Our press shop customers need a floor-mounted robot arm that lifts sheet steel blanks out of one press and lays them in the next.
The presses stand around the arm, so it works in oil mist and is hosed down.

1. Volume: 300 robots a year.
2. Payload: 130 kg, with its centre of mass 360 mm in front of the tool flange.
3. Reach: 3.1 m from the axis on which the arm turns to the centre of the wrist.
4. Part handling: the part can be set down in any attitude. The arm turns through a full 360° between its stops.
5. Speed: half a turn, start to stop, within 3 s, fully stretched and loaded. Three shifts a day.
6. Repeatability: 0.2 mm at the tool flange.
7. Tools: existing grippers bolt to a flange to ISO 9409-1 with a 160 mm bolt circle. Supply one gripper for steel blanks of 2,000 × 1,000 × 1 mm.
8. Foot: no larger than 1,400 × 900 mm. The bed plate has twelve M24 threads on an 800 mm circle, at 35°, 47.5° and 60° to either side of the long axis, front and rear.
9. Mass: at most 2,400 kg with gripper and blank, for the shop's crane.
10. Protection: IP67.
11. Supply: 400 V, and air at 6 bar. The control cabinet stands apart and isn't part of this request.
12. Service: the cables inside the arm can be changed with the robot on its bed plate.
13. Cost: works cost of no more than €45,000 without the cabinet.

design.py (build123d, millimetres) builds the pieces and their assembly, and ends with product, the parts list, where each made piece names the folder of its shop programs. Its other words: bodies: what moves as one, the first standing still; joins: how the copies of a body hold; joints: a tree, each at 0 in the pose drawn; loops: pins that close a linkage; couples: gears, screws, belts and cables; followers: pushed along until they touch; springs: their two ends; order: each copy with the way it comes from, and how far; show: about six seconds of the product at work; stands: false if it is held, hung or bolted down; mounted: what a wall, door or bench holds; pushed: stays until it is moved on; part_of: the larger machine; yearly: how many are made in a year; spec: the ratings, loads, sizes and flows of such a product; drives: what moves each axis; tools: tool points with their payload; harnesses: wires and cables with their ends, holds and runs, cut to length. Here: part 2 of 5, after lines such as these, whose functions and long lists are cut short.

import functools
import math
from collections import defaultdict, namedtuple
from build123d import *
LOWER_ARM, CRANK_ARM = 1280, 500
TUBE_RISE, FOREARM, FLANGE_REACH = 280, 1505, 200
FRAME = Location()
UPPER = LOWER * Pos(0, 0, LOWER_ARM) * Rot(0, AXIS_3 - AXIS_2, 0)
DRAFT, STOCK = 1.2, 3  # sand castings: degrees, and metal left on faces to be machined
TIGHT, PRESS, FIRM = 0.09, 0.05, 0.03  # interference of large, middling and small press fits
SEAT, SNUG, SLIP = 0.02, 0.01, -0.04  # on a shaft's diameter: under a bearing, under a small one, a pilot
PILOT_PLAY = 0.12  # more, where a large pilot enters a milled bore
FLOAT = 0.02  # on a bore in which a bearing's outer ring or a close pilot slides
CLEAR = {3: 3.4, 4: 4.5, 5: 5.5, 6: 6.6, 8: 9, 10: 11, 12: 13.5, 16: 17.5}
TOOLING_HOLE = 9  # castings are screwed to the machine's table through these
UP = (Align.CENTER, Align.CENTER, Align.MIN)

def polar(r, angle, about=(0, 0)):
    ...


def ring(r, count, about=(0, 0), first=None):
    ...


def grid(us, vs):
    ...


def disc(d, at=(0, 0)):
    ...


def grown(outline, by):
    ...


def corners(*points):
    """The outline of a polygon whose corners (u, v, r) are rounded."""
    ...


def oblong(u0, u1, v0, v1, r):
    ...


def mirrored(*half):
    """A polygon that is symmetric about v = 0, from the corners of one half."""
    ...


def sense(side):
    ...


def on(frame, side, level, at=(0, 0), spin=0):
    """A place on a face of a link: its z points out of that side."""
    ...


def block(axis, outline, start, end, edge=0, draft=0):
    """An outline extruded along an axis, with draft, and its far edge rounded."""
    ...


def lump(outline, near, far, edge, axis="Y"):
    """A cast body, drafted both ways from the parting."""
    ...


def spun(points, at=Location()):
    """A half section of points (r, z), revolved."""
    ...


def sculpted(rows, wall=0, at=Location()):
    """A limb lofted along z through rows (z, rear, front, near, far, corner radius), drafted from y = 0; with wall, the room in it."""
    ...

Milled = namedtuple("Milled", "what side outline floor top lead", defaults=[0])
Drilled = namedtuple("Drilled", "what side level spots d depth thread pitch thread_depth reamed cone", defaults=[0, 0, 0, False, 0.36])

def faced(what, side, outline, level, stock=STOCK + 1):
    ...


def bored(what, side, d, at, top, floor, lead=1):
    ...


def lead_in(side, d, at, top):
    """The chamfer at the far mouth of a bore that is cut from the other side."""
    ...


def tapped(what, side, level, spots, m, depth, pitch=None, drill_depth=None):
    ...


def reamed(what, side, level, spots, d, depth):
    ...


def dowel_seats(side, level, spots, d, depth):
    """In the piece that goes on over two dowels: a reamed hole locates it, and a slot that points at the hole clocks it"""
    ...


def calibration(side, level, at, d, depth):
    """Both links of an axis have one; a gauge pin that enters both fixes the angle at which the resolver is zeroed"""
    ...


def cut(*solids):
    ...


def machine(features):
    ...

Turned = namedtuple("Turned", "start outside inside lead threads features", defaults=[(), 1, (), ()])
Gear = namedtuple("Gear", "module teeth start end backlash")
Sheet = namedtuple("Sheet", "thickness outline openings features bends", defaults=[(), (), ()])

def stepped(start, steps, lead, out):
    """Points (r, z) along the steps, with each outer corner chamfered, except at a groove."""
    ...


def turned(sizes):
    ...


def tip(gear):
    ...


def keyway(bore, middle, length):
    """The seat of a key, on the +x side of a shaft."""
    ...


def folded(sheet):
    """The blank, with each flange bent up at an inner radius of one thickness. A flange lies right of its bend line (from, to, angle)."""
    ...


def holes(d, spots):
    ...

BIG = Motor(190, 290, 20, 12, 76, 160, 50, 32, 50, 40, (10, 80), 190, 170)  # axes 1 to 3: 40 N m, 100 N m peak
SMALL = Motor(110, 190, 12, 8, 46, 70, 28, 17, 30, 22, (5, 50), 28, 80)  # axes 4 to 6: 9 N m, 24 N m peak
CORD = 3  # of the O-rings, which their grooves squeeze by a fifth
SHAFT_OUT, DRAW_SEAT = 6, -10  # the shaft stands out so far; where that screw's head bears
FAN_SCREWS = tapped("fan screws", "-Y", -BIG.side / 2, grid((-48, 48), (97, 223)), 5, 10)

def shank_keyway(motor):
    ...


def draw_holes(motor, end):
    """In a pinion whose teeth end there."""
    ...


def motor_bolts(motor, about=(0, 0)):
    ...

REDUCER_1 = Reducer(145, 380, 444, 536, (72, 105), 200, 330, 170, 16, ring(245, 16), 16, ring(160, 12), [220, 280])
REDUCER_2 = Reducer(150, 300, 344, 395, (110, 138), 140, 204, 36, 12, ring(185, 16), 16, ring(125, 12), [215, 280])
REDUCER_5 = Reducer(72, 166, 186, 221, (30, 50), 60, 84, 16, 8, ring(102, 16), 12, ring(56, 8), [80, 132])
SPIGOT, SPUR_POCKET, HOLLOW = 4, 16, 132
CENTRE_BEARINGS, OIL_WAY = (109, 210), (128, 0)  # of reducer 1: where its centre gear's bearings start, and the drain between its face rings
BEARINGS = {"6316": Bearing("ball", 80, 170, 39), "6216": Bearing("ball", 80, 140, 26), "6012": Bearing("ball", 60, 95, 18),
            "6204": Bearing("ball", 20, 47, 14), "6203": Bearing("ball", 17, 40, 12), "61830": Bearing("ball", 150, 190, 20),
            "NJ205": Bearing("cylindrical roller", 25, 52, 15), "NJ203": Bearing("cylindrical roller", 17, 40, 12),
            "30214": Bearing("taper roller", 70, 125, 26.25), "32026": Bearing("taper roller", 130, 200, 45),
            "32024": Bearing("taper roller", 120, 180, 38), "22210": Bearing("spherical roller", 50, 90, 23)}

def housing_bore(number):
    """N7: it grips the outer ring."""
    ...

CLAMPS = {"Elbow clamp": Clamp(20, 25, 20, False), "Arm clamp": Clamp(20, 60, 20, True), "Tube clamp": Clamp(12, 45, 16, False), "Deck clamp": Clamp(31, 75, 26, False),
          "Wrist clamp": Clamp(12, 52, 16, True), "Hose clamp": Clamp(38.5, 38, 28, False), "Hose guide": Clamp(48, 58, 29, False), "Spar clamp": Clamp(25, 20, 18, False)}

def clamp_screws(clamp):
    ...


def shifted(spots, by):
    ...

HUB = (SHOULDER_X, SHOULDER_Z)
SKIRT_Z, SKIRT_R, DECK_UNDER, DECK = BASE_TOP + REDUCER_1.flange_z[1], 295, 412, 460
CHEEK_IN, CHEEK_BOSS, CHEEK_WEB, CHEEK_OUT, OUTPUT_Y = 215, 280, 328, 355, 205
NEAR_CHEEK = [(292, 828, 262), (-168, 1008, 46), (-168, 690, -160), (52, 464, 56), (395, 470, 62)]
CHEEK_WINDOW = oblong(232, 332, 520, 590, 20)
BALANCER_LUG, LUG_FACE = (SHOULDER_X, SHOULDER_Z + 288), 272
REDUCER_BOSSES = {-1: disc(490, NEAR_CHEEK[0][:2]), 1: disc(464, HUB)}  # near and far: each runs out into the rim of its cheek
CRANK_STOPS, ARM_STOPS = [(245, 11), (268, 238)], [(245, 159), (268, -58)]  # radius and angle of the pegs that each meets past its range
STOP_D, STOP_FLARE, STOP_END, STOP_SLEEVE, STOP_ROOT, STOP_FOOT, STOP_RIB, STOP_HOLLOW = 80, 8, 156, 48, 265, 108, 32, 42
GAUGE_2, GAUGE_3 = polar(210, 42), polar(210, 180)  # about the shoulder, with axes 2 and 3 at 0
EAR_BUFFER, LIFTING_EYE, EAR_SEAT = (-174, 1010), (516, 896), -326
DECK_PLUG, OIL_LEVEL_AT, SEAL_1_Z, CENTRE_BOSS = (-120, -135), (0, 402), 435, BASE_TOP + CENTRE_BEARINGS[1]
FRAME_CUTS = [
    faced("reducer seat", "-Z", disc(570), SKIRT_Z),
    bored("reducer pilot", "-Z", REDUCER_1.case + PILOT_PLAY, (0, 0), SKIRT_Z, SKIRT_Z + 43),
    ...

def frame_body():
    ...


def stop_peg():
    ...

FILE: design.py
def frame_cores():
    with BuildPart() as room:  # between the cheeks, their hollow backs, and the gear room under the deck
        add(block("Y", grown(NEAR_CHEEK, -29)[:3] + [(52, 475, 27), (400, 480, 33)], -200, -CHEEK_WEB, 10, 2))
        add(block("Y", [(*HUB, 223), (104, 475, 27), (388, 480, 33)], 200, CHEEK_WEB, 6, 2))
        cut(*[block("Y", boss, s * 340, s * CHEEK_BOSS, 6, DRAFT) for s, boss in REDUCER_BOSSES.items()], block("Y", disc(84, EAR_BUFFER), -300, -340))
        cut(*[block("Y", [(*polar(r + out, angle, HUB), STOP_FOOT / 2) for out in (0, 60)], s * 190, s * (CHEEK_BOSS + 8))
              for (r, angle), s in zip((CRANK_STOPS[0], *ARM_STOPS), (-1, 1, 1))])  # three pegs stand on rim and boss
        x, z = polar(*CRANK_STOPS[1], HUB)  # the fourth on a rib, which leads its blow down into the deck
        cut(block("Y", disc(STOP_FOOT, (x, z)), -190, -STOP_ROOT, 16), block("Y", oblong(x - STOP_RIB / 2, x + STOP_RIB / 2, DECK - 30, z + 62, 8), -190, -340))
        add([block("Y", outline, s * 260, s * 390, 0, DRAFT) for s in (-1, 1) for outline in (CHEEK_WINDOW, disc(REDUCER_2.case - 2 * STOCK, HUB))])
        add([lump(oblong(rear, front, floor, top, 40), -CHEEK_IN, CHEEK_IN, 14) for rear, front, floor, top in ((-360, 620, DECK + 2, 1200), (190, 600, DECK - 20, 700))])
        add(spun([(0, SKIRT_Z - 10), (219, SKIRT_Z - 10), (219, 337), (258, 340), (270, 352), (270, 410), (260, 420), (118, 420), (112, CENTRE_BOSS), (92, CENTRE_BOSS), (92, 418), (88, 418), (86, 424), (70, 424), (70, 480), (0, 480)]))
        add(block("Z", disc(580), SKIRT_Z - 50, SKIRT_Z - STOCK))
        pegs = [on(FRAME, side, 0, polar(*stop, HUB)) for side, stops in (("-Y", CRANK_STOPS), ("+Y", ARM_STOPS)) for stop in stops]
        cut(*[stop_peg().moved(at) for at in pegs])
        add([block("Z", disc(STOP_HOLLOW), STOP_END - 2, STOP_END + 2 * STOP_HOLLOW, 10, DRAFT).moved(at) for at in pegs])
    return [room.part]


def make_frame():
    with BuildPart() as frame:
        add(frame_body())
        cut(*frame_cores())
        machine(FRAME_CUTS)
    return frame.part


def make_centre_gear():
    (low, high), seat, width = CENTRE_BEARINGS, BEARINGS["61830"].bore + SEAT, BEARINGS["61830"].width
    with BuildPart() as gear:
        add(turned(Turned(low, [(seat, low + width), (162, low + width + 2), (REDUCER_1.pinion, 192), (400, 207), (162, high), (seat, high + width)], [(HOLLOW, high + width)])))
        add(turned(Turned(REDUCER_1.length + 1, [(402, 182), (410, 207)], [(386, 207)])))
    return gear.part


def make_fan():
    """About the motor's axis, on the +y side."""
    face = BIG.side / 2
    with BuildPart() as fan:
        add([block("Y", oblong(-58, 58, 88, 232, 6), face, face + 5), block("Y", oblong(-58, 58, 104, 216, 14), face, face + 70, 8)])
        cut(*[spun([(r, -8), (r + 6, -8), (r + 6, 0), (r, 0)], on(FRAME, "+Y", face + 70, (0, 160))) for r in (16, 27, 38)])
        add(block("X", disc(15, (face + 35, 160)), -64, -48))
        cut(*[block("Y", hole, face, face + 5) for hole in holes(CLEAR[5], FAN_SCREWS.spots)])
    return fan.part


FLANGE_RIM, FLANGE_ROOM, FLANGE_DECK, FLANGE_TOP = 22, 24, 42, 82
FLANGE_PLUGS = [(0, -142), (0, 142)]
# Both pilots are ground to H6 in one set-up: their play lets the pinion stand 0.025 off the reducer's axis
MOTOR_FLANGE_CUTS = [
    faced("joint face", "-Z", disc(410), 0),
    bored("pilot", "-Z", REDUCER_2.case, (0, 0), 0, 14),
    bored("motor pilot", "-Z", BIG.pilot, (0, 0), FLANGE_ROOM, FLANGE_TOP + 1),
    faced("motor seat", "+Z", disc(290), FLANGE_TOP),
    *[faced("bolt seat", "+Z", disc(23, at), FLANGE_RIM) for at in REDUCER_2.case_bolts],
    *[faced("plug seat", "+Z", disc(32, at), FLANGE_DECK) for at in FLANGE_PLUGS],
    lead_in("+Z", BIG.pilot, (0, 0), FLANGE_TOP),
    Drilled("bolts", "-Z", 0, REDUCER_2.case_bolts, CLEAR[12], FLANGE_RIM + 3),
    tapped("motor bolts", "+Z", FLANGE_TOP, motor_bolts(BIG), 12, 24),
    tapped("oil plugs", "+Z", FLANGE_DECK, FLANGE_PLUGS, 20, 23, 1.5),
    tapped("tooling holes, later plugged", "+Z", FLANGE_DECK + 2, [(-142, 0), (142, 0)], 8, 25),
]


def motor_flange_body():
    with BuildPart() as body:
        add([block("Z", disc(397), -STOCK, FLANGE_RIM + 2, 0, DRAFT), block("Z", disc(352), 10, FLANGE_DECK + 2, 8, 14)])
        add(block("Z", oblong(-108, 108, -108, 108, 36), 30, FLANGE_TOP + STOCK, 0, 8))
        fillet([e for e in body.edges().filter_by_position(Axis.Z, FLANGE_DECK + 1.9, FLANGE_DECK + 2.1) if e.length < 300], 6)
    return body.part


def motor_flange_cores():
    return [block("Z", disc(REDUCER_2.case - 2 * STOCK), -STOCK, FLANGE_ROOM, 8, 12) + block("Z", disc(BIG.pilot - 2 * STOCK), 10, FLANGE_TOP + 30, 0, DRAFT)]


def make_motor_flange():
    with BuildPart() as flange:
        add(motor_flange_body())
        cut(*motor_flange_cores())
        machine(MOTOR_FLANGE_CUTS)
    return flange.part


# ---------------------------------------------------------------- lower arm, crank and rod
ARM_ROWS = [(20, -50, 168, -146, 201, 30), (190, -44, 175, -148, 196, 32), (360, -42, 173, -140, 162, 34), (520, -42, 162, -126, 130, 34),
            (680, -44, 147, -120, 120, 34), (830, -46, 130, -128, 128, 34), (980, -53, 116, -160, 160, 32), (1130, -64, 102, -186, 186, 28), (1280, -74, 82, -189, 189, 26)]
ARM_WALL, DISC_R, EAR_R = 13, 182, 90
NEAR_DISC, FAR_DISC, EAR_IN, EAR_OUT = (-150, -100), (135, OUTPUT_Y), 130, 194
LOWER_CROTCH, UPPER_CROTCH = 290, 1040
# A bulkhead closes the hollow at each crotch, so that the arm bears the twist of axis 1 as a box. The harness passes a beaded window in each
BULKHEAD, BULKHEAD_FILLET, BEAD = 14, 6, 20
BULKHEAD_WINDOWS = {LOWER_CROTCH + BULKHEAD / 2: [(62, -10, 55), (62, 48, 55)], UPPER_CROTCH - BULKHEAD / 2: [(29, -35, 46), (29, 35, 46)]}
ELBOW, CUP_SEAT = (0, LOWER_ARM), 144
ARM_CLAMPS, ARM_CLAMP_FOOT, ARM_CLAMP_SEAT = [(62, 450), (42, 860)], 85, 130
ARM_CLAMP_SCREWS = [(u + du, v) for u, v in ARM_CLAMPS for du in (-20, 20)]
ARM_BOSSES, BOSS_HALF = [(-66, 910), (-74, 1018)], 112
GUARD_HALF, GUARD_HOLLOW = 26, corners((-87, 581, 6), (-20, 572, 0), (-20, 851, 0))  # the rib that guards the rod is cored to the arm's wall
STOP_PADS, ARM_EARTH_AT = [oblong(-50, -5, 150, 262, 10), oblong(130, 181, 70, 190, 10)], (168, 20)

LOWER_ARM_CUTS = [
    faced("reducer seat", "+Y", disc(380), OUTPUT_Y),
    bored("small crank bearing", "+Y", BEARINGS["6216"].outside + FLOAT, (0, 0), OUTPUT_Y, FAR_DISC[0] - 2),
    tapped("reducer bolts", "+Y", OUTPUT_Y, REDUCER_2.bolts, 16, 32),
    *[faced("screw seat", "+Y", disc(24, at), ARM_CLAMP_SEAT, 20) for at in ARM_CLAMP_SCREWS],
    Drilled("clamp screws", "+Y", ARM_CLAMP_SEAT, ARM_CLAMP_SCREWS, CLEAR[6], 48),
    faced("bearing boss", "-Y", disc(380), NEAR_DISC[0]),
    bored("large crank bearing", "-Y", BEARINGS["6316"].outside + FLOAT, (0, 0), NEAR_DISC[0], NEAR_DISC[1] + 2),
    *[feature for side, s in (("+Y", 1), ("-Y", -1)) for feature in (
        faced("elbow boss", side, disc(190, ELBOW), s * EAR_OUT),
        bored("elbow bearing", side, housing_bore("30214"), ELBOW, s * EAR_OUT, s * CUP_SEAT),
        bored("elbow seal", side, 90, ELBOW, s * CUP_SEAT, s * (EAR_IN - 2)),
        Drilled("tooling holes", side, s * 200, [(10, 225), (115, 225), (-15, 1140), (55, 1140)], TOOLING_HOLE, 105))],
    calibration("+Y", OUTPUT_Y - 2, GAUGE_2, 10, 20),
    tapped("earth screw", "-Z", LOWER_CROTCH, [ARM_EARTH_AT], 6, 11),
    *[tapped("dress pack holes", "-X", x, grid((20 - BOSS_HALF, BOSS_HALF - 20), (z,)), 8, 14) for x, z in ARM_BOSSES],
]


def lower_arm_body():
    with BuildPart() as body:
        add(sculpted(ARM_ROWS))
        add([lump(disc(2 * DISC_R), NEAR_DISC[0] - STOCK, OUTPUT_Y + STOCK, 12), lump(disc(2 * EAR_R, ELBOW), -EAR_OUT - STOCK, EAR_OUT + STOCK, 10)])
        add(lump(corners((-104, 570, 10), (-32, 560, 10), (-32, 860, 10)), -GUARD_HALF, GUARD_HALF, 6))  # rib that guards the rod
        add([block("Y", pad, 0, OUTPUT_Y - 2, 4, DRAFT) for pad in STOP_PADS])
        add([lump(oblong(x, x + 27, z - 18, z + 18, 9), -BOSS_HALF, BOSS_HALF, 5) for x, z in ARM_BOSSES])
    return body.part


def window_bead(window, z):
    with BuildPart(mode=Mode.PRIVATE) as bead:
        add(block("Z", grown(window, BEAD), z - BEAD / 2, z + BEAD / 2) - block("Z", window, z - BEAD, z + BEAD))
        fillet(bead.edges().group_by(Axis.Z)[0] + bead.edges().group_by(Axis.Z)[-1], 0.4 * BEAD)
    return bead.part


def lower_arm_cores():
    floor, roof = LOWER_CROTCH + BULKHEAD, UPPER_CROTCH - BULKHEAD
    with BuildPart() as room:  # the hollow of the arm, with both forks
        add(sculpted(ARM_ROWS, ARM_WALL) & block("X", corners((130, floor, 0), (200, 400, 0), (200, 950, 0), (124, roof, 0), (-124, roof, 0), (-200, 950, 0), (-200, 400, 0), (-95, floor, 0)), -100, 200))
        fillet(room.faces().filter_by(GeomType.PLANE).edges(), BULKHEAD_FILLET)
        add([block("Z", grown(window, BEAD / 2), z - BEAD, z + BEAD) for z, window in BULKHEAD_WINDOWS.items()])
        add(block("Y", GUARD_HOLLOW, ARM_WALL - GUARD_HALF, GUARD_HALF - ARM_WALL))
        cut(*[block("Y", oblong(u - 36, u + 36, v - 18, v + 18, 12), ARM_CLAMP_FOOT, 200) for u, v in ARM_CLAMPS])
        add([lump(oblong(-230, 230, -230, LOWER_CROTCH, 40), NEAR_DISC[1], FAR_DISC[0], 25), lump(oblong(-140, 170, UPPER_CROTCH, 1420, 50), -EAR_IN, EAR_IN, 40)])
        add([spun([(hub, inner - 2), (158, inner - 2), (152, inner + 20), (hub + 6, inner + 20)], on(FRAME, side, 0, spin=90)) for side, hub, inner in (("+Y", 88, FAR_DISC[0]), ("-Y", 104, -NEAR_DISC[1]))])
        add([block("Y", disc(164), -90, -185, 0, DRAFT), block("Y", disc(134), 120, 240, 0, DRAFT)])
        add(spun([(0, FAR_DISC[0] - 2), (75, FAR_DISC[0] - 2), (65, FAR_DISC[0] + 8), (0, FAR_DISC[0] + 8)], on(FRAME, "+Y", 0, spin=90)))  # leads the small bearing in
        add([block("Y", disc(84, ELBOW), s * 120, s * 230, 0, DRAFT) for s in (-1, 1)])
        cut(*[window_bead(window, z) for z, window in BULKHEAD_WINDOWS.items()])
    return [room.part]


def make_lower_arm():
    with BuildPart() as arm:
        add(lower_arm_body())
        cut(*lower_arm_cores())
        machine(LOWER_ARM_CUTS)
    return arm.part


PIN_AT = (-CRANK_ARM, 0)
CLEVIS_IN, CLEVIS_OUT, THRUST_FACE, PIN_HEAD, PIN_D = 33, 56, -30, 62, 50
CRANK_PLATE_IN, CRANK_INNER = -160, (75, 122)
WEIGHT_BOLTS, CRANK_RIM_HOLES = [(-385, -29), (-412, -33)], [polar(159, -30), polar(159, 30)]


def clevis_cuts():
    return [faced("clevis", "+Y", disc(136, PIN_AT), CLEVIS_OUT, 8),
            bored("pin head", "+Y", PIN_HEAD, PIN_AT, CLEVIS_OUT, THRUST_FACE),
            bored("pin tip", "+Y", PIN_D, PIN_AT, THRUST_FACE, -CLEVIS_OUT - 1, 0)]


def thrust_boss():
    return block("Y", disc(PIN_HEAD - 2, PIN_AT), -CLEVIS_IN - 5, THRUST_FACE + 2)


CRANK_CUTS = [
    faced("reducer seat", "-Y", disc(370), -OUTPUT_Y, 7),
    faced("counterweight seat", "-Y", oblong(-575, -366, -75, 75, 12), -CLEVIS_OUT, 16),
    bored("reducer pilot", "-Y", REDUCER_2.spigot + FLOAT, (0, 0), -OUTPUT_Y, SPIGOT + 1 - OUTPUT_Y),
    bored("journal head", "-Y", 100, (0, 0), SPIGOT + 1 - OUTPUT_Y, -190, 0),
    bored("outer journal", "-Y", 84, (0, 0), -190, CRANK_PLATE_IN + 2),
    tapped("reducer bolts", "-Y", -OUTPUT_Y, REDUCER_2.bolts, 16, 32),
    *[faced("bolt seat", "+Y", disc(22, at), CLEVIS_OUT - 12, 20) for at in WEIGHT_BOLTS],
    Drilled("counterweight bolts", "+Y", CLEVIS_OUT - 12, WEIGHT_BOLTS, CLEAR[12], 108),
    faced("journal boss", "+Y", disc(200), CRANK_INNER[1], 7),
    bored("inner journal", "+Y", 84, (0, 0), CRANK_INNER[1], CRANK_INNER[0] - 2),
    *clevis_cuts(),
    calibration("-Y", -211, GAUGE_3, 10, 20),
    Drilled("tooling holes", "-Y", -211, [(-178, -88), (-178, 88), *CRANK_RIM_HOLES], TOOLING_HOLE, 58),
    Drilled("tooling screw seats", "-Y", -211, CRANK_RIM_HOLES, 14, 14, cone=0.6),
    Drilled("tooling holes", "+Y", 63, [(-359, 30)], TOOLING_HOLE, 125),
]


def crank_body():
    plan = corners((190, -211, 8), (190, CRANK_PLATE_IN, 8), (-235, CRANK_PLATE_IN, 25), (-235, CRANK_INNER[0], 40), (110, CRANK_INNER[0], 8), (110, 126, 8), (-250, 126, 60),
                   (-350, 61, 40), (-575, 61, 8), (-575, -61, 8), (-345, -61, 14), (-345, -211, 30))
    with BuildPart() as body:
        add([block("Y", [(0, 0, 175), (-300, 0, 55)], CRANK_PLATE_IN + 2, -212, 8), block("Y", [(0, 0, 88), (-300, 0, 55)], 25, 127, 8), block("Y", [(-306, 0, 52), (*PIN_AT, 60)], -90, 110)])
        add(block("Y", [(-200, -22, 40), (-300, 0, 54)], -170, 110))  # the bridge; its slope clears the lower arm when the elbow is folded to 20 degrees
        add(lump(plan, -180, 180, 0, "Z"), mode=Mode.INTERSECT)
    return body.part


def crank_cores():
    """The slot in which the rod swings, and the hollow of the bridge."""
    slot = corners((-610, -90, 0), (-434, -90, 0), (-434, -26, 4), (-360, -4, 40), (-300, 27, 40), (-210, 58, 0), (-210, 100, 0), (-610, 100, 0))
    return [block("Y", slot, -CLEVIS_IN, CLEVIS_IN) - thrust_boss(), block("Y", [(-275, -5, 30), (-322, -20, 16)], -245, 160)]


def make_crank():
    with BuildPart() as crank:
        add(crank_body())
        cut(*crank_cores())
        machine(CRANK_CUTS)
    return crank.part


# Flame-cut from a slab, with a notch for the screw of the rod's pin
COUNTERWEIGHT = Sheet(140, corners((-368, -128, 16), (-368, 68, 16), (-470, 100, 40), (-548, 62, 8), (-548, 36, 8), (-464, 36, 30), (-464, -36, 30), (-540, -36, 8), (-536, -62, 8)),
                      features=[tapped("bolts", "-Z", 0, WEIGHT_BOLTS, 12, 24)])


def make_counterweight():
    return folded(COUNTERWEIGHT)


OUTER_JOURNAL = Turned(-199, [(98, -190), (84 + TIGHT, -149), (80 + SEAT, -111)], [(40, -111)])
INNER_JOURNAL = Turned(77, [(84 + TIGHT, CRANK_INNER[1]), (96, 138), (80 + SEAT, 168), (76.5, 170.65), (80 + SEAT, 176)], [(40, 176)])  # DIN 471 groove
CRANK_WASHER = Turned(0, [(98, 4)], [(80.2, 4)], 0.5)

ROD_EYE, ROD_HALF, ROD_SHANK, ROD_WEB = 124, 22, 76, 13
ROD_CUTS = [*[faced("eye", side, disc(ROD_EYE + 8, at), sense(side) * ROD_HALF) for side in ("-Y", "+Y") for at in ((0, 0), ELBOW)],
            *[bored("bearing seat", "+Y", housing_bore("22210"), at, ROD_HALF, -ROD_HALF - 0.5) for at in ((0, 0), ELBOW)],
            Drilled("tooling holes", "+Y", ROD_WEB, [(-7, 110), (7, 160), (-7, LOWER_ARM - 160), (7, LOWER_ARM - 110)], TOOLING_HOLE, 2 * ROD_WEB + 1)]


def parallel_rod_body():
    with BuildPart() as body:
        add(lump(oblong(-ROD_SHANK / 2, ROD_SHANK / 2, 0, LOWER_ARM, 12), -21, 21, 7))
        add([lump(disc(ROD_EYE, at), -ROD_HALF - STOCK, ROD_HALF + STOCK, 6) for at in ((0, 0), ELBOW)])
        cut(*[block("Y", [(0, 105, 22), (0, LOWER_ARM - 105, 22)], s * ROD_HALF, s * ROD_WEB, 5, 20) for s in (-1, 1)])  # I section
    return body.part


def parallel_rod_cores():
    return [lump(disc(84, at), -50, 50, 0) for at in ((0, 0), ELBOW)]


def make_parallel_rod():
    with BuildPart() as rod:
        add(parallel_rod_body())
        cut(*parallel_rod_cores())
        machine(ROD_CUTS)
    return rod.part


def end_screw(side, level):
    return tapped("end screw", side, level, [(0, 0)], 12, 24)


RING_HALF = BEARINGS["22210"].width / 2
ROD_PIN = Turned(1 - CLEVIS_OUT, [(PIN_D + SEAT, RING_HALF), (PIN_HEAD + SEAT, CLEVIS_OUT)], features=[end_screw("-Z", 1 - CLEVIS_OUT)])
THRUST_WASHER = Turned(THRUST_FACE, [(PIN_HEAD, -RING_HALF)], [(PIN_D + 0.1, -RING_HALF)], 0.5)
SEAL_RING = Turned(RING_HALF, [(90 + PRESS, ROD_HALF), (104, 29.5)], [(80, 14), (PIN_HEAD + 0.15, 29.5)], 0.5)  # the clevis keeps it in
END_WASHER = Turned(0, [(60, 6)], [(13, 6)])

# ---------------------------------------------------------------- elbow shafts and spring balancer
LUG_IN, LUG_OUT = 60, 125
NUT_SEAT = CUP_SEAT + BEARINGS["30214"].width
BALANCER_Y, EYE_HALF, EYE_REACH = 292, 14, 85
# Each shaft goes chilled right through its lug, up to its collar, and takes a lock ring in a DIN 471 groove behind it
SHAFT_STEPS = [(69.8, LUG_IN - 2.65), (67, LUG_IN), (70 + TIGHT, LUG_OUT), (78, EAR_IN - 0.5), (70 + SEAT, 165), (67, 169), (70, 183)]
SHAFT_THREADS = [(70, 2, 183, 169)]
ELBOW_SHAFT = Turned(LUG_IN - 8, SHAFT_STEPS, threads=SHAFT_THREADS, features=[tapped("puller thread", "+Z", 183, [(0, 0)], 16, 30)])
BALANCER_SHAFT = Turned(LUG_IN - 8, SHAFT_STEPS + [(60, BALANCER_Y - EYE_HALF), (40 + SEAT, BALANCER_Y + EYE_HALF - 1)], threads=SHAFT_THREADS, features=[end_screw("+Z", BALANCER_Y + EYE_HALF - 1)])
BALANCER_PIN = Turned(CHEEK_IN + 2, [(40 + PRESS, LUG_FACE), (52, BALANCER_Y - EYE_HALF), (40 + SEAT, BALANCER_Y + EYE_HALF - 1)], features=[end_screw("+Z", BALANCER_Y + EYE_HALF - 1)])
BALANCER_SPAN = UPPER.position - Vector(BALANCER_LUG[0], 0, BALANCER_LUG[1])
PISTON_ROD = Pos(BALANCER_LUG[0], BALANCER_Y, BALANCER_LUG[1]) * Rot(0, math.degrees(math.atan2(BALANCER_SPAN.X, BALANCER_SPAN.Z)), 0)
CYLINDER = PISTON_ROD * Pos(0, 0, BALANCER_SPAN.length)
CYLINDER_D, CYLINDER_BORE, CYLINDER_TOP, CYLINDER_END, GLAND_SEAT, GLAND_TOP, PISTON_Z = 180, 170, -93, -907, -893, -869, 864  # honed tube, H9; as long as its springs need, so its foot stands out behind the arm
Spring = namedtuple("Spring", "wire outer active_coils free_length")
OUTER_SPRING, INNER_SPRING = Spring(19, 162, 17, 900), Spring(15, 118, 22, 830)  # of opposite hands, greased; 48 N/mm together, 6 kN with the arm upright, 20 kN at full stroke
SPRING_FITTED = round(PISTON_Z - BALANCER_SPAN.length - GLAND_TOP, 2)
SPRING_GUIDE_D, SPRING_GUIDE_WALL, SPRING_GUIDE_LENGTH, WIPER_Z, BUSH_Z = 84, 3, 400, GLAND_SEAT - 6, GLAND_TOP - 15
# Two screws in place of the plugs jack the piston down, so that the balancer goes on and off its pins without load
JACKING_HOLES = tapped("jacking holes", "+Z", -EYE_REACH, ring(55, 2, first=0), 12, 26, 1.5)
BALANCER_HEAD = Turned(-107, [(CYLINDER_BORE - 0.4, CYLINDER_TOP), (CYLINDER_D, -EYE_REACH), (27, 5 - EYE_REACH), (30, 35 - EYE_REACH)], threads=[(30, 2, 35 - EYE_REACH, 5 - EYE_REACH)], features=[JACKING_HOLES])
BALANCER_TUBE = Turned(CYLINDER_END, [(CYLINDER_D, CYLINDER_TOP)], [(CYLINDER_BORE, GLAND_SEAT - 4.15), (175, GLAND_SEAT), (CYLINDER_BORE, CYLINDER_TOP)], 0)  # DIN 472 groove
# The springs press the gland's step into the lock ring, which then can't leave its groove
BALANCER_GLAND = Turned(WIPER_Z, [(150, GLAND_SEAT - 0.15), (CYLINDER_BORE - 0.2, GLAND_TOP), (SPRING_GUIDE_D, BUSH_Z + 30)], [(50, WIPER_Z + 7), (44, BUSH_Z + 30)])
BALANCER_ROD = Turned(EYE_REACH - 35, [(30, EYE_REACH - 5), (27, EYE_REACH), (40 + SLIP, PISTON_Z - 15), (27, PISTON_Z - 10), (30, PISTON_Z + 18)],
                      threads=[(30, 2, EYE_REACH - 35, EYE_REACH - 5), (30, 2, PISTON_Z + 18, PISTON_Z - 10)])
PISTON_VENTS = Drilled("vents", "+Z", 18, ring(29, 6), 12, 34)  # between rod and spring guide: the air passes with under 20 N at full speed
BALANCER_PISTON = Turned(-15, [(SPRING_GUIDE_D - 2 * SPRING_GUIDE_WALL - 0.4, 0), (CYLINDER_BORE - 1, 4), (CYLINDER_BORE - 3, 13.8), (CYLINDER_BORE - 2, 18)], features=[tapped("rod thread", "-Z", -15, [(0, 0)], 30, 38, 2), PISTON_VENTS])


def make_balancer_tube():
    return turned(BALANCER_TUBE)


def make_spring_guide():
    return turned(Turned(-SPRING_GUIDE_LENGTH, [(SPRING_GUIDE_D, 0)], [(SPRING_GUIDE_D - 2 * SPRING_GUIDE_WALL, 0)], 0))


def coiled(sizes, fitted=SPRING_FITTED):
    with BuildPart() as spring:
        Cylinder(sizes.outer / 2, fitted, align=UP)
        Hole(sizes.outer / 2 - sizes.wire)
    return spring.part


def make_outer_spring():
    return coiled(OUTER_SPRING)


def make_inner_spring():
    return coiled(INNER_SPRING)


def make_rod_end():
    with BuildPart() as eye:
        add([block("Y", disc(82), -12, 12), spun([(0, 30), (11, 30), (23, 46), (23, EYE_REACH), (0, EYE_REACH)])])
        Sphere(27.05, rotation=(90, 0, 0), mode=Mode.SUBTRACT)
        cut(block("Z", disc(30), EYE_REACH - 39, EYE_REACH))
    return eye.part


def make_rod_end_ball():
    with BuildPart() as ball:
        Sphere(27, rotation=(90, 0, 0))
        Box(60, 2 * EYE_HALF, 60, mode=Mode.INTERSECT)
        cut(block("Y", disc(40), -20, 20))
    return ball.part


# ---------------------------------------------------------------- arm housing and the gears of axis 4
BARREL_R, BARREL_FRONT, CASE_FRONT, MOTOR_4_SEAT, CASE_FLOOR, CASE_JOINT, COVER_FLOOR, COVER_BACK = 125, 70, -236, -246, -272, -322, -366, -392
FRONT_CUP, REAR_CUP = 5, -237
GAUGE_4 = (111, 0)  # about the tube: the gauge pin goes from a pocket in its collar into the nose of the housing, with axis 4 at 0
PINION_TEETH, WHEEL_TEETH, MODULES, MESH_WAYS = 17, 85, (3, 2, 1.5), (-15, 55, -80)  # three stages of 5 : 1
TUBE_AT = (0, TUBE_RISE)
SHAFT_A = polar(MODULES[0] * (PINION_TEETH + WHEEL_TEETH) / 2, MESH_WAYS[0], TUBE_AT)
SHAFT_B = polar(MODULES[1] * (PINION_TEETH + WHEEL_TEETH) / 2, MESH_WAYS[1], SHAFT_A)
MOTOR_4_AT = polar(MODULES[2] * (PINION_TEETH + WHEEL_TEETH) / 2, MESH_WAYS[2], SHAFT_B)
# The flanks stay as hardened, so the hob leaves play for the quench: the meshes bear 0.16, 0.22 and 0.19 of growth and run-out
BACKLASHES = (0.12, 0.16, 0.14)
# The output pinion runs in an eccentric sleeve and an eccentric cap, which a hexagon bar through it turns as one. With the case shut, the cap is turned from outside
# until the mesh has 0.02 of play at its tightest, about 2 arcmin at the tube in all. Three of its 24 holes meet three of the cover's nine at every 5 degrees
ECCENTRICITY, ECCENTRIC_D, ECCENTRIC_FLANGE, ECCENTRIC_SCREW_R, TIE_FLATS = 0.2, 62, 88, 38, 8
TIE_PLAY = 0.2  # across the flats of the cap's socket: it takes drawn bar, and the two eccentrics stay in line within 0.01
END_FLOAT = 0.4  # of each countershaft, between the ribs of its two roller bearings
ECCENTRIC_AT, COVER_SPOT_FACE = polar(ECCENTRICITY, MESH_WAYS[0] - 90, SHAFT_A), COVER_BACK + 2
ECCENTRIC_TAPS = ring(ECCENTRIC_SCREW_R, 9, ECCENTRIC_AT, 0)
SLEEVE_END, CAP_FLANGE, CAP_TOP, TIE_SOCKET = 21, COVER_FLOOR - COVER_SPOT_FACE, COVER_FLOOR - COVER_SPOT_FACE + 10, 25


def eccentric_bores(depth):
    return [bored("bearing seat", "-Z", housing_bore("NJ205"), (ECCENTRICITY, 0), 0, depth, 0.5), bored("bearing relief", "-Z", 45, (ECCENTRICITY, 0), depth, depth + 1, 0)]


ECCENTRIC_SLEEVE = Turned(0, [(ECCENTRIC_D - FLOAT, SLEEVE_END)], lead=0.5, features=[
    *eccentric_bores(BEARINGS["NJ205"].width), Drilled("pilot for the broach", "+Z", SLEEVE_END, [(0, 0)], TIE_FLATS - 0.2, 7)])
ECCENTRIC_CAP = Turned(0, [(ECCENTRIC_D - FLOAT, CAP_FLANGE - 7), (ECCENTRIC_D - 1.6 * CORD, CAP_FLANGE - 3), (ECCENTRIC_D - FLOAT, CAP_FLANGE), (ECCENTRIC_FLANGE, CAP_TOP)], lead=0.5, features=[
    *eccentric_bores(BEARINGS["NJ205"].width + END_FLOAT), Drilled("chip room", "-Z", 0, [(0, 0)], 5, TIE_SOCKET + 4), Drilled("pilot for the broach", "-Z", 0, [(0, 0)], TIE_FLATS + TIE_PLAY - 0.05, TIE_SOCKET, cone=0),
    Drilled("screws", "+Z", CAP_TOP, ring(ECCENTRIC_SCREW_R, 24, first=0), CLEAR[4], CAP_TOP - CAP_FLANGE + 1)])
SLEEVE_HEXAGON, CAP_HEXAGON = (TIE_FLATS - TIGHT, 15, SLEEVE_END), (TIE_FLATS + TIE_PLAY, 15, TIE_SOCKET)  # across flats, from, to
TIE_ENDS = (COVER_FLOOR - TIE_SOCKET + 0.2, CASE_FLOOR + SLEEVE_END - 0.8)  # it is pressed into the sleeve to a depth gauge, and keeps the sleeve on its seat
GEAR_ROOM = [(*TUBE_AT, 137), (*SHAFT_A, 93), (*MOTOR_4_AT, 76), (*SHAFT_B, 72)]
CASE_SCREWS, CASE_NOTCHES = ([polar(r + out, a, (u, v)) for (u, v, r), angles in zip(GEAR_ROOM, ((85, 130, 175, 220, 262), (-80,), (-35,), (15, 80))) for a in angles] for out in (10, 24))
CASE_DOWELS = [polar(147, 152, TUBE_AT), polar(86, 0, MOTOR_4_AT)]
CASE_HOLES = [(150, 372), (250, 352), (200, 378), (155, 335), (145, 168), (185, 175)]
ELBOW_CLAMP_Z, ELBOW_CLAMP_SEAT = 55, -CLAMPS["Elbow clamp"].rise  # on a bridge between the lugs; its screws face the open front
ELBOW_BRIDGE = oblong(ELBOW_CLAMP_SEAT - 22, ELBOW_CLAMP_SEAT + STOCK, ELBOW_CLAMP_Z - 14, ELBOW_CLAMP_Z + 14, 5)
PAD_TOP, REAR_FEET, FRONT_FEET = 414, grid((-180,), (-28, 28)), grid((-22,), (-28, 28))
ELBOW_LUG = [(0, 0, 84), (-8, 190, 70), (-160, 190, 62), (-160, 118, 62)]
SIDE_SCREWS = [(-150, 135), (-20, 128)]
# Behind the side bracket the tail deepens toward its root, and runs into the gear case and the barrel
TAIL_ROWS = [(-500, -56, 56, -59, 59, 12), (-420, -42, 66, -62, 62, 12), (-330, -12, 105, -72, 72, 12), (-240, 16, 170, -86, 86, 12), (-130, 44, 210, -104, 104, 12)]


def hexagon(across_flats, start, end):
    return block("Z", [(*at, 0) for at in ring(across_flats / math.sqrt(3), 6, first=0)], start, end)


def eccentric(blank, socket):
    with BuildPart() as piece:
        add(turned(blank))
        cut(hexagon(*socket))
    return piece.part


def make_eccentric_sleeve():
    return eccentric(ECCENTRIC_SLEEVE, SLEEVE_HEXAGON)


def make_eccentric_cap():
    return eccentric(ECCENTRIC_CAP, CAP_HEXAGON)


def make_eccentric_tie():
    with BuildPart() as tie:
        add(hexagon(TIE_FLATS, *TIE_ENDS))
    return tie.part

ARM_HOUSING_CUTS = [
    faced("cover joint", "-X", grown(GEAR_ROOM, 24), CASE_JOINT),
    bored("rear tube bearing", "-X", housing_bore("32024"), TUBE_AT, CASE_FLOOR, REAR_CUP),
    bored("eccentric sleeve", "-X", ECCENTRIC_D, ECCENTRIC_AT, CASE_FLOOR, CASE_FLOOR + SLEEVE_END),
    bored("middle pinion bearing", "-X", housing_bore("NJ203"), SHAFT_B, CASE_FLOOR, CASE_FLOOR + 12),
    bored("motor pilot", "-X", SMALL.pilot, MOTOR_4_AT, CASE_FLOOR, CASE_FRONT),
    tapped("cover screws", "-X", CASE_JOINT, CASE_SCREWS, 8, 20),
    reamed("dowels", "-X", CASE_JOINT, CASE_DOWELS, 8, 12),
    faced("nose", "+X", disc(2 * BARREL_R + 16, TUBE_AT), BARREL_FRONT),
    bored("front tube bearing", "+X", housing_bore("32026"), TUBE_AT, BARREL_FRONT, FRONT_CUP),
    faced("motor seat", "+X", oblong(MOTOR_4_AT[0] - 58, MOTOR_4_AT[0] + 58, MOTOR_4_AT[1] - 58, MOTOR_4_AT[1] + 58, 14), MOTOR_4_SEAT, 10),
    tapped("motor bolts", "+X", MOTOR_4_SEAT, motor_bolts(SMALL, MOTOR_4_AT), 8, 16),
    faced("clevis", "-Y", disc(136, PIN_AT), -CLEVIS_OUT, 8),
    *[feature for side, s in (("-Y", -1), ("+Y", 1)) for feature in (
        faced("elbow lug", side, disc(200), s * LUG_OUT),
        bored("shaft socket", side, 70, (0, 0), s * LUG_OUT, s * (LUG_IN - 2)))],
    *[faced("spacer seat", "-Y", disc(26, at), -LUG_OUT) for at in SIDE_SCREWS],
    tapped("side bracket screws", "-Y", -LUG_OUT, SIDE_SCREWS, 8, 18),
    *clevis_cuts(),
    faced("clamp seat", "+X", oblong(-34, 34, ELBOW_CLAMP_Z - 20, ELBOW_CLAMP_Z + 20, 7), ELBOW_CLAMP_SEAT),
    tapped("clamp screws", "+X", ELBOW_CLAMP_SEAT, shifted(clamp_screws(CLAMPS["Elbow clamp"]).spots, (0, ELBOW_CLAMP_Z)), 6, 14),
    *[faced("dress pack pad", "+Z", oblong(x - 24, x + 24, -75, 75, 12), PAD_TOP, 6) for x, _ in (REAR_FEET[0], FRONT_FEET[0])],
    calibration("+X", BARREL_FRONT, *shifted([GAUGE_4], TUBE_AT), 6, 12),
    tapped("dress pack screws", "+Z", PAD_TOP, REAR_FEET + FRONT_FEET, 8, 16),
    tapped("tooling holes, later plugged", "-X", CASE_FLOOR, CASE_HOLES, 8, 38, 1),
    *[Drilled("tooling holes", side, sense(side) * (LUG_OUT + 2), grid((-185, -110, -85, -60, 25), (125,)) + grid((-145, -115, -85), (88,)), TOOLING_HOLE, 36) for side in ("+Y", "-Y")],
]


def arm_housing_body():
    axis = on(FRAME, "+X", 0, TUBE_AT, 90)
    with BuildPart() as body:
        add(spun([(0, -260), (BARREL_R + 12, -260), (BARREL_R + 12, -236), (BARREL_R + 3, -230), (BARREL_R, -218), (BARREL_R, 35), (BARREL_R + 3, 45), (BARREL_R + 3, 66), (BARREL_R - 3, BARREL_FRONT + STOCK), (0, BARREL_FRONT + STOCK)], axis))
        add(block("X", grown(GEAR_ROOM, 20), CASE_JOINT - STOCK, CASE_FRONT + 1, 16) & lump(oblong(-400, CASE_FRONT, 60, 500, 20), -340, 340, 0))
        add(lump(ELBOW_LUG, -LUG_OUT - 2, LUG_OUT + 2, 16))
        add([sculpted(TAIL_ROWS, at=on(FRAME, "+X", 0, spin=90)), lump(disc(122, PIN_AT), -CLEVIS_OUT - 5, CLEVIS_OUT + 5, 6)])
        add([lump(oblong(x - 20, x + 20, 340, PAD_TOP + 4, 8), -68, 68, 5) for x, _ in (REAR_FEET[0], FRONT_FEET[0])])
    return body.part


def arm_housing_cores():
    with BuildPart() as room:  # barrel and gear case
        add(spun([(0, -300), (84, -300), (84, -225), (108, -200), (108, -65), (92, -45), (92, BARREL_FRONT + STOCK), (135, BARREL_FRONT + STOCK), (135, 120), (0, 120)], on(FRAME, "+X", 0, TUBE_AT, 90)))
        add([block("X", GEAR_ROOM, CASE_JOINT - 10, CASE_FLOOR, 4), block("X", grown(GEAR_ROOM, 25), -370, CASE_JOINT - STOCK)])
    with BuildPart() as channel:  # for rod and harness, under the barrel
        add(block("Z", mirrored((130, LUG_IN, 0), (-160, LUG_IN, 100), (-420, CLEVIS_IN, 100), (-610, CLEVIS_IN, 0)), -130, 116))
        add(block("Z", oblong(-226, 130, -LUG_IN + 14, LUG_IN - 14, 16), 100, 150, 12))
        add(lump(grown(ELBOW_LUG, -22), -96, 96, 10) - [block("X", disc(2 * BARREL_R + 6, TUBE_AT), -250, 100), block("Y", disc(130), -100, 100)])
        add(block("Y", disc(70 - 2 * STOCK), -LUG_OUT - 30, LUG_OUT + 30))
        cut(block("Y", oblong(-425, -280, 36, 64, 10), -70, 70), block("Y", ELBOW_BRIDGE, -100, 100), thrust_boss())
    return [room.part + channel.part]


def make_arm_housing():
    with BuildPart() as housing:
        add(arm_housing_body())
        cut(*arm_housing_cores())
        machine(ARM_HOUSING_CUTS)
    return housing.part


CASE_SCREW_SEAT, REAR_SEAL, TUBE_CLAMP_Z, COVER_PLUGS = -356, -372, 185, [(75, 365), (70, 185)]
TUBE_CLAMP_SCREWS = [(-16, TUBE_CLAMP_Z), (16, TUBE_CLAMP_Z)]
COVER_HOLES, LINER_SCREWS = [(-95, 280), (255, 250)], ring(68, 3, first=90)
GEAR_COVER_CUTS = [
    faced("joint", "+X", grown(GEAR_ROOM, 24), CASE_JOINT),
    bored("eccentric cap", "+X", ECCENTRIC_D, ECCENTRIC_AT, COVER_FLOOR, COVER_SPOT_FACE - 1),
    faced("cap seat", "-X", disc(ECCENTRIC_FLANGE + 2, ECCENTRIC_AT), COVER_SPOT_FACE),
    lead_in("-X", ECCENTRIC_D, ECCENTRIC_AT, COVER_SPOT_FACE),
    tapped("cap screws", "-X", COVER_SPOT_FACE, ECCENTRIC_TAPS, 4, 12),
    bored("middle pinion bearing", "+X", housing_bore("NJ203"), SHAFT_B, COVER_FLOOR, COVER_FLOOR - 12 - END_FLOAT),
    *dowel_seats("+X", CASE_JOINT, CASE_DOWELS[::-1], 8, 12),
    bored("seal seat", "-X", 120, TUBE_AT, COVER_BACK, REAR_SEAL),
    *[Milled("screw seat", "-X", [(*at, 7.5), (*out, 7.5)], CASE_SCREW_SEAT, COVER_BACK) for at, out in zip(CASE_SCREWS, CASE_NOTCHES)],
    Drilled("screws", "+X", CASE_JOINT, CASE_SCREWS, CLEAR[8], CASE_JOINT - CASE_SCREW_SEAT + 1),
    tapped("clamp screws", "-X", COVER_BACK, TUBE_CLAMP_SCREWS, 6, 14),
    tapped("liner screws", "-X", COVER_BACK, shifted(LINER_SCREWS, TUBE_AT), 5, 12),
    *[faced("gate" if at == COVER_PLUGS[0] else "plug seat", "-X", disc(32, at), COVER_SPOT_FACE, 5) for at in COVER_PLUGS],
    tapped("oil plugs", "-X", COVER_SPOT_FACE, COVER_PLUGS, 20, 18, 1.5, 28),
    tapped("tooling holes, later plugged", "-X", COVER_BACK, COVER_HOLES, 8, 30),
]
for seat, side, cuts in ((CASE_FLOOR, "-X", ARM_HOUSING_CUTS), (COVER_FLOOR, "+X", GEAR_COVER_CUTS)):  # only the outer rings touch
    cuts.append(bored("bearing relief", side, 34, SHAFT_B, seat - sense(side) * 12, seat - sense(side) * 14, 0))


def gear_cover_body():
    return block("X", grown(GEAR_ROOM, 20), CASE_JOINT + STOCK, COVER_BACK, 22, DRAFT)


def gear_cover_cores():
    with BuildPart() as room:
        add([block("X", GEAR_ROOM, CASE_JOINT + STOCK, end, 4, DRAFT) for end in (COVER_FLOOR, CASE_JOINT + 30)])
        add([block("X", hole, CASE_JOINT, COVER_BACK - 25, 0, DRAFT) for hole in (disc(112, TUBE_AT), disc(ECCENTRIC_D - STOCK, ECCENTRIC_AT))])
    return [room.part]


def make_gear_cover():
    with BuildPart() as cover:
        add(gear_cover_body())
        cut(*gear_cover_cores())
        machine(GEAR_COVER_CUTS)
    return cover.part


def wheel_blank(gear, bore):
    return Turned(gear.start, [(tip(gear), gear.end)], [(bore, gear.end)], 0.5)


# The z of each gear is its x in the arm, that of the motor's pinion runs from the motor's flange
TUBE_TEETH, OUTPUT_TEETH = Gear(MODULES[0], WHEEL_TEETH, -316, -278, BACKLASHES[0]), Gear(MODULES[0], PINION_TEETH, -318, -277, BACKLASHES[0])
MIDDLE_WHEEL_TEETH, MIDDLE_TEETH = Gear(MODULES[1], WHEEL_TEETH, -361, -340, BACKLASHES[1]), Gear(MODULES[1], PINION_TEETH, -363, -338, BACKLASHES[1])
FIRST_WHEEL_TEETH, MOTOR_TEETH = Gear(MODULES[2], WHEEL_TEETH, -297, -279, BACKLASHES[2]), Gear(MODULES[2], PINION_TEETH, -52, -32, BACKLASHES[2])
TUBE_WHEEL = wheel_blank(TUBE_TEETH, 112)._replace(features=[tapped("puller holes", "-Z", TUBE_TEETH.start, ring(95, 2), 10, 20)])
MIDDLE_HUB_D, MIDDLE_HUB_END, MIDDLE_KEY = 56, -322, 32  # the middle wheel's hub lengthens its press fit and its key
MIDDLE_WHEEL = Turned(MIDDLE_WHEEL_TEETH.start, [(tip(MIDDLE_WHEEL_TEETH), MIDDLE_WHEEL_TEETH.end), (MIDDLE_HUB_D, MIDDLE_HUB_END)], [(30, MIDDLE_HUB_END)], 0.5)
FIRST_WHEEL = wheel_blank(FIRST_WHEEL_TEETH, 22)
OUTPUT_PINION = Turned(COVER_FLOOR - 15, [(25 + SNUG, COVER_FLOOR), (30 + PRESS, MIDDLE_HUB_END), (38, OUTPUT_TEETH.start), (tip(OUTPUT_TEETH), OUTPUT_TEETH.end), (31, CASE_FLOOR), (25 + SNUG, CASE_FLOOR + 15)],
                       lead=0.5, features=[keyway(30, -343, MIDDLE_KEY), *[Drilled("way for the tie", side, level, [(0, 0)], 11, 63) for side, level in (("+Z", CASE_FLOOR + 15), ("-Z", COVER_FLOOR - 15))]])
MIDDLE_PINION = Turned(COVER_FLOOR - 12, [(17 + SNUG, COVER_FLOOR), (22, MIDDLE_TEETH.start), (tip(MIDDLE_TEETH), MIDDLE_TEETH.end), (27, FIRST_WHEEL_TEETH.start), (22 + FIRM, CASE_FLOOR), (17 + SNUG, CASE_FLOOR + 12)],
                       lead=0.5, features=[keyway(22, -287, 16)])
MOTOR_PINION = Turned(MOTOR_TEETH.start, [(tip(MOTOR_TEETH), MOTOR_TEETH.end), (21, -SHAFT_OUT), (SMALL.bore + SNUG, SMALL.shank)],
                      lead=0.5, features=[shank_keyway(SMALL), *draw_holes(SMALL, MOTOR_TEETH.start)])

# ---------------------------------------------------------------- arm tube and extender: their z is x in the arm
TUBE_END, TUBE_JOINT, WRIST_JOINT, JOINT_PILOT, WRIST_PILOT = -386, 585, 1084, 150, 176
TUBE_JOURNALS = Turned(TUBE_END, [(100, -338), (110, -319), (107, -314), (112 + TIGHT, TUBE_TEETH.end), (120 + SEAT, REAR_CUP + 5), (126, 0), (130 + SEAT, FRONT_CUP + 45), (170, BARREL_FRONT + 3), (246, 76)],
                       threads=[(110, 2, -338, -319)])
# The wheel is pressed up to its shoulder. This ring, between it and the rear cone, is ground to the thickness that preloads the bearings by 0.05
PRELOAD_RING = Turned(TUBE_TEETH.end, [(134, REAR_CUP - BEARINGS["32024"].width)], [(120.2, REAR_CUP - BEARINGS["32024"].width)], 0.3)
TUBE_SKIN = [(119, 70), (119, 84), (112, 104), (99, 140), (92, 175), (88, 230), (84, 330), (82, 520), (86, 534), (100, 542), (105, 550), (105, TUBE_JOINT + 2)]
TUBE_ROOM = [(36, -430), (36, -270), (46, -220), (46, 70), (72, 130), (68, 330), (66, 630)]
JOINT_BOLTS, WRIST_BOLTS = ring(92, 12), ring(99, 12)
JOINT_DOWELS, WRIST_DOWELS = ([polar(r, angle) for angle in (60, 210)] for r in (92, 97))  # each joint goes together in one way only
# It is screwed to the gear cover and stands still, 3 clear of the tube's narrow throat, so that the harness bends on smooth plastic
TUBE_LINER = Turned(COVER_BACK - 6, [(148, COVER_BACK), (119.8, COVER_BACK + 3), (66, TUBE_ROOM[1][1] + 10)], [(58, TUBE_ROOM[1][1] + 10)], 1.5,
                    features=[Drilled("screws", "-Z", COVER_BACK - 6, LINER_SCREWS, CLEAR[5], 7)])
TUBE_CUTS = [faced("joint", "+Z", disc(220), TUBE_JOINT, 6), bored("pilot", "+Z", JOINT_PILOT, (0, 0), TUBE_JOINT, TUBE_JOINT - 6),
             tapped("joint bolts", "+Z", TUBE_JOINT, JOINT_BOLTS, 10, 24), *dowel_seats("+Z", TUBE_JOINT, JOINT_DOWELS, 8, 12),
             Milled("gauge pocket", "+X", [(0, 99, 7), (0, 135, 7)], GAUGE_4[0] - 6, TUBE_SKIN[0][0] + 1), calibration("-Z", BARREL_FRONT + 3, GAUGE_4, 6, 22), keyway(112, -296, 32)]


def arm_tube_body():
    """As cast, with stock on the journals."""
    return spun([(0, TUBE_END - 8), (58, TUBE_END - 2), (59, -290), (66, -245), (68, 42), (88, 47), (88, 64), *TUBE_SKIN, (0, TUBE_JOINT + 10)])


def arm_tube_cores():
    return [spun([(0, TUBE_ROOM[0][1]), *TUBE_ROOM, (0, TUBE_ROOM[-1][1])])]


def make_arm_tube():
    with BuildPart() as tube:
        add(spun([(0, TUBE_END), *stepped(TUBE_END, TUBE_JOURNALS.outside, 1, 1)[:-4], (TUBE_SKIN[0][0], BARREL_FRONT + 3), *TUBE_SKIN[1:], (0, TUBE_JOINT + STOCK)]))
        cut(*arm_tube_cores())
        machine(TUBE_CUTS)
    return tube.part


JOINT_SEAT, BELL_SEAT, WRIST_CLAMP_X, WRIST_CLAMP_SEAT = 615, 1000, 820, 80
EXTENDER_SKIN = [(60, TUBE_JOINT - 9), (78, TUBE_JOINT - 7), (105, TUBE_JOINT - 2), (105, JOINT_SEAT + 1.5), (82, JOINT_SEAT + 4), (77, 630), (77, 955), (81, 985), (88, BELL_SEAT - 4),
                 (109, BELL_SEAT - 1.5), (112, 1010), (112, 1068), (107, 1074), (107, WRIST_JOINT + 2), (91, WRIST_JOINT + 7), (78, WRIST_JOINT + 9)]
EXTENDER_ROOM = [(64, 530), (64, 950), (70, 995), (82, 1015), (82, 1140)]
EXTENDER_ENDS = Turned(TUBE_JOINT - 5, [(JOINT_PILOT + SLIP - PILOT_PLAY, TUBE_JOINT), (230, WRIST_JOINT), (WRIST_PILOT + SLIP - PILOT_PLAY, WRIST_JOINT + 5)])
EXTENDER_SEATS = [(83, JOINT_SEAT, JOINT_SEAT + 4), (90, BELL_SEAT - 4, BELL_SEAT)]  # turned under the bolt heads: radius, from, to
WRIST_CLAMP_SCREWS = [(-16, WRIST_CLAMP_X), (16, WRIST_CLAMP_X)]
WRIST_GLAND_X = 848  # it shuts the wrist off from the open tube; water that comes so far leaves by four drains
EXTENDER_CUTS = [Drilled("joint bolts", "-Z", TUBE_JOINT, JOINT_BOLTS, CLEAR[10], 32), Drilled("wrist bolts", "+Z", WRIST_JOINT, WRIST_BOLTS, CLEAR[10], 86),
                 Drilled("clamp screws", "+X", WRIST_CLAMP_SEAT, WRIST_CLAMP_SCREWS, CLEAR[6], 32),
                 reamed("dowels", "-Z", TUBE_JOINT, JOINT_DOWELS, 8, 12), reamed("dowels", "+Z", WRIST_JOINT, WRIST_DOWELS, 8, 12),
                 *[Drilled("drain", side, sense(side) * 77, [(0, WRIST_GLAND_X - 3)], 8, 15) for side in ("+X", "-X", "+Y", "-Y")]]


def arm_extender_body():
    with BuildPart() as body:
        add(spun([(0, EXTENDER_SKIN[0][1]), *EXTENDER_SKIN, (0, EXTENDER_SKIN[-1][1])], Rot(0, 0, 90)))
        add(block("X", oblong(-32, 32, WRIST_CLAMP_X - 16, WRIST_CLAMP_X + 16, 10), 60, WRIST_CLAMP_SEAT, 3, 5))
    return body.part


def arm_extender_cores():
    pad = block("X", oblong(-30, 30, WRIST_CLAMP_X - 18, WRIST_CLAMP_X + 18, 8), CLAMPS["Wrist clamp"].rise, 70)
    return [spun([(0, EXTENDER_ROOM[0][1]), *EXTENDER_ROOM, (0, EXTENDER_ROOM[-1][1])], Rot(0, 0, 90)) - pad]


def make_arm_extender():
    with BuildPart() as extender:
        add(arm_extender_body())
        cut(*arm_extender_cores())
        add(turned(EXTENDER_ENDS), mode=Mode.INTERSECT)
        cut(*[spun([(r, start), (120, start), (120, end), (r, end)]) for r, start, end in EXTENDER_SEATS])
        machine(EXTENDER_CUTS)
    return extender.part


# ---------------------------------------------------------------- wrist, about its centre
FORK_REAR, FORK_GAP, FORK_NEAR, FORK_FAR, TILT_HALF = WRIST_JOINT - FOREARM, 104, -135, 150, 100
FORK_NECK = [(108, FORK_REAR - STOCK), (116, -406), (116, -366), (111, -358), (111, -352), (121, -342), (121, -270)]
NEAR_SIDE = [(8, 0, 126), (-225, 42, 82), (-225, -42, 82)]
FAR_SIDE = [(0, 0, 132), (-246, 0, 108)]
WRIST_MODULE, GEAR_PLANE = 2, (177, 193)
BEVEL_TEETH, IDLER_TEETH, INPUT_TEETH = (Gear(WRIST_MODULE, teeth, *GEAR_PLANE, 0.12) for teeth in (36, 78, 54))
IDLER_AT = (-WRIST_MODULE * (IDLER_TEETH.teeth + INPUT_TEETH.teeth) / 2, 0)
BEVEL_AT = (IDLER_AT[0] - WRIST_MODULE * (IDLER_TEETH.teeth + BEVEL_TEETH.teeth) / 2, 0)
BEVEL_HALF, BEVEL_PILOT, BEVEL_RING, BEVEL_SEAT, BEVEL_SCREWS = 38, 136, 128, 138, ring(76, 6)
JOURNAL_SEAT, JOURNAL_SCREWS = -121, ring(44, 4)
NEAR_SCREWS = [polar(112, a, NEAR_SIDE[0]) for a in (-90, -30, 30, 90)] + [(-225, 110), (-225, -110), (-292, 48), (-292, -48), (-110, 111), (-110, -111)]
FAR_SCREWS = [polar(119, a) for a in (-90, -30, 30, 90)] + [polar(95, a, BEVEL_AT) for a in (92, 150, 210, 268)] + [(-125, 106), (-125, -106)]
COUPLER_AT, COUPLER_SCREWS, COUPLER_HALF, COUPLER_RISE = (-135, 0), [(-8, 0), (8, 0)], 14, 13
COUPLER_WAYS = {(5, "resolver"): -36, (5, "power"): -15, (6, "power"): 15, (6, "resolver"): 36}
FAR_DOWELS, GAUGE_5 = [(-70, 114), (-190, -102)], (0, 64)
FORK_WINDOW = oblong(-282, -190, -45, 45, 20)
POCKET_FLOORS, FORK_HOLES = {"+Y": 125, "-Y": -118}, [(-125, -62), (-125, 62)]

WRIST_FORK_CUTS = [
    faced("gear cover joint", "+Y", grown(FAR_SIDE, 2), FORK_FAR),
    bored("reducer flange seat", "+Y", REDUCER_5.flange + 3, (0, 0), FORK_FAR, TILT_HALF + REDUCER_5.flange_z[0]),
    bored("reducer pilot", "+Y", REDUCER_5.case, (0, 0), TILT_HALF + REDUCER_5.flange_z[0], FORK_GAP - 2),
    bored("bevel flange seat", "+Y", 170, BEVEL_AT, FORK_FAR, BEVEL_SEAT),
    bored("bevel pilot", "+Y", BEVEL_PILOT, BEVEL_AT, BEVEL_SEAT, 80),
    bored("idler stub", "+Y", 24, IDLER_AT, FORK_FAR, 118),
    tapped("reducer bolts", "+Y", TILT_HALF + REDUCER_5.flange_z[0], REDUCER_5.case_bolts, 8, 18),
    tapped("bevel screws", "+Y", BEVEL_SEAT, shifted(BEVEL_SCREWS, BEVEL_AT), 6, 14),
    tapped("cover screws", "+Y", FORK_FAR, FAR_SCREWS, 6, 14),
    reamed("dowels", "+Y", FORK_FAR, FAR_DOWELS, 8, 12),
    faced("cable cover joint", "-Y", grown(NEAR_SIDE, 2), FORK_NEAR),
    bored("journal flange seat", "-Y", 108, (0, 0), FORK_NEAR, JOURNAL_SEAT),
    bored("journal", "-Y", 70, (0, 0), JOURNAL_SEAT, 2 - FORK_GAP),
    tapped("journal screws", "-Y", JOURNAL_SEAT, JOURNAL_SCREWS, 6, 11),
    tapped("cover screws", "-Y", FORK_NEAR, NEAR_SCREWS, 6, 14),
    tapped("coupler screws", "-Y", FORK_NEAR, shifted(COUPLER_SCREWS, COUPLER_AT), 4, 10),
    calibration("-Y", FORK_NEAR, GAUGE_5, 6, 33),
    tapped("calibration plug", "-Y", FORK_NEAR, [GAUGE_5], 8, 9, 1),
    faced("rear joint", "-X", disc(236), FORK_REAR),
    bored("pilot", "-X", WRIST_PILOT, (0, 0), FORK_REAR, FORK_REAR + 6),
    tapped("wrist bolts", "-X", FORK_REAR, WRIST_BOLTS, 10, 20),
    *dowel_seats("-X", FORK_REAR, WRIST_DOWELS, 8, 12),
    *[tapped("tooling holes, later plugged", side, floor, FORK_HOLES, 10, abs(floor) - FORK_GAP + 5) for side, floor in POCKET_FLOORS.items()],
]


def wrist_fork_body():
    with BuildPart() as body:
        add([block("Y", NEAR_SIDE, 0, FORK_NEAR - STOCK, 0, DRAFT), block("Y", FAR_SIDE, 0, FORK_FAR + STOCK, 0, DRAFT), block("Y", NEAR_SIDE, 0, 95, 45, DRAFT)])
        add(spun([(0, FORK_NECK[0][1]), *FORK_NECK, (0, FORK_NECK[-1][1])], on(FRAME, "+X", 0, spin=90)))
        for x, z in FORK_HOLES:  # lightening pockets under the covers
            cut(block("Y", disc(40, (x, z)), FORK_FAR + 4, POCKET_FLOORS["+Y"], 5, 4), block("Y", [(-150, z, 24), (-85, z, 24)], FORK_NEAR - 4, POCKET_FLOORS["-Y"], 5, 4))
    return body.part


def wrist_fork_cores():
    with BuildPart() as room:  # for motor 5
        add(spun([(0, -470), (125, -470), (125, FORK_REAR - STOCK), (84, FORK_REAR - STOCK), (84, -385), (99, -365), (99, -264), (0, -264)], on(FRAME, "+X", 0, spin=90)))
        add([block("X", oblong(-112, 92, -96, 96, 50), -268, -196, 8), block("Y", FORK_WINDOW, -60, -170, 0, DRAFT), block("Y", disc(BEVEL_PILOT - 2 * STOCK, BEVEL_AT), 82, 185, 0, DRAFT)])
    with BuildPart() as gap:
        add(lump(mirrored((190, 170, 20), (-227, 170, 20), (-162, 60, 60)), -FORK_GAP, FORK_GAP, 5))
        add([block("Y", disc(REDUCER_5.case - 2 * STOCK), 95, 185, 0, DRAFT), block("Y", disc(64), -95, -170, 0, DRAFT)])
    return [room.part, gap.part]


def make_wrist_fork():
    with BuildPart() as fork:
        add(wrist_fork_body())
        cut(*wrist_fork_cores())
        machine(WRIST_FORK_CUTS)
    return fork.part


SideCover = namedtuple("SideCover", "side outline joint depth screws tooling")
CABLE_COVER = SideCover("-Y", grown(NEAR_SIDE, -2), FORK_NEAR, 36, NEAR_SCREWS, [(-95, -62), (-215, 58)])
WRIST_GEAR_COVER = SideCover("+Y", grown(FAR_SIDE, -2), FORK_FAR, 56, FAR_SCREWS, [(-20, -60), (-190, -50)])
COVER_GRIP, COVER_WALL, COVER_BOSS_D, COVER_BOSS = 14, 7, 150, 5
# The input shaft of axis 5 runs in two bearings in the dowelled gear cover, between a shoulder and a cap
INPUT_BEARINGS, INPUT_END, INPUT_BOSS, CAP_SCREWS = (199, 217), 229, (196, 232), ring(30, 3)
WRIST_PLUGS, WRIST_PLUG_SEAT = [(50, -70), (-283, 53)], 212  # to fill and to drain
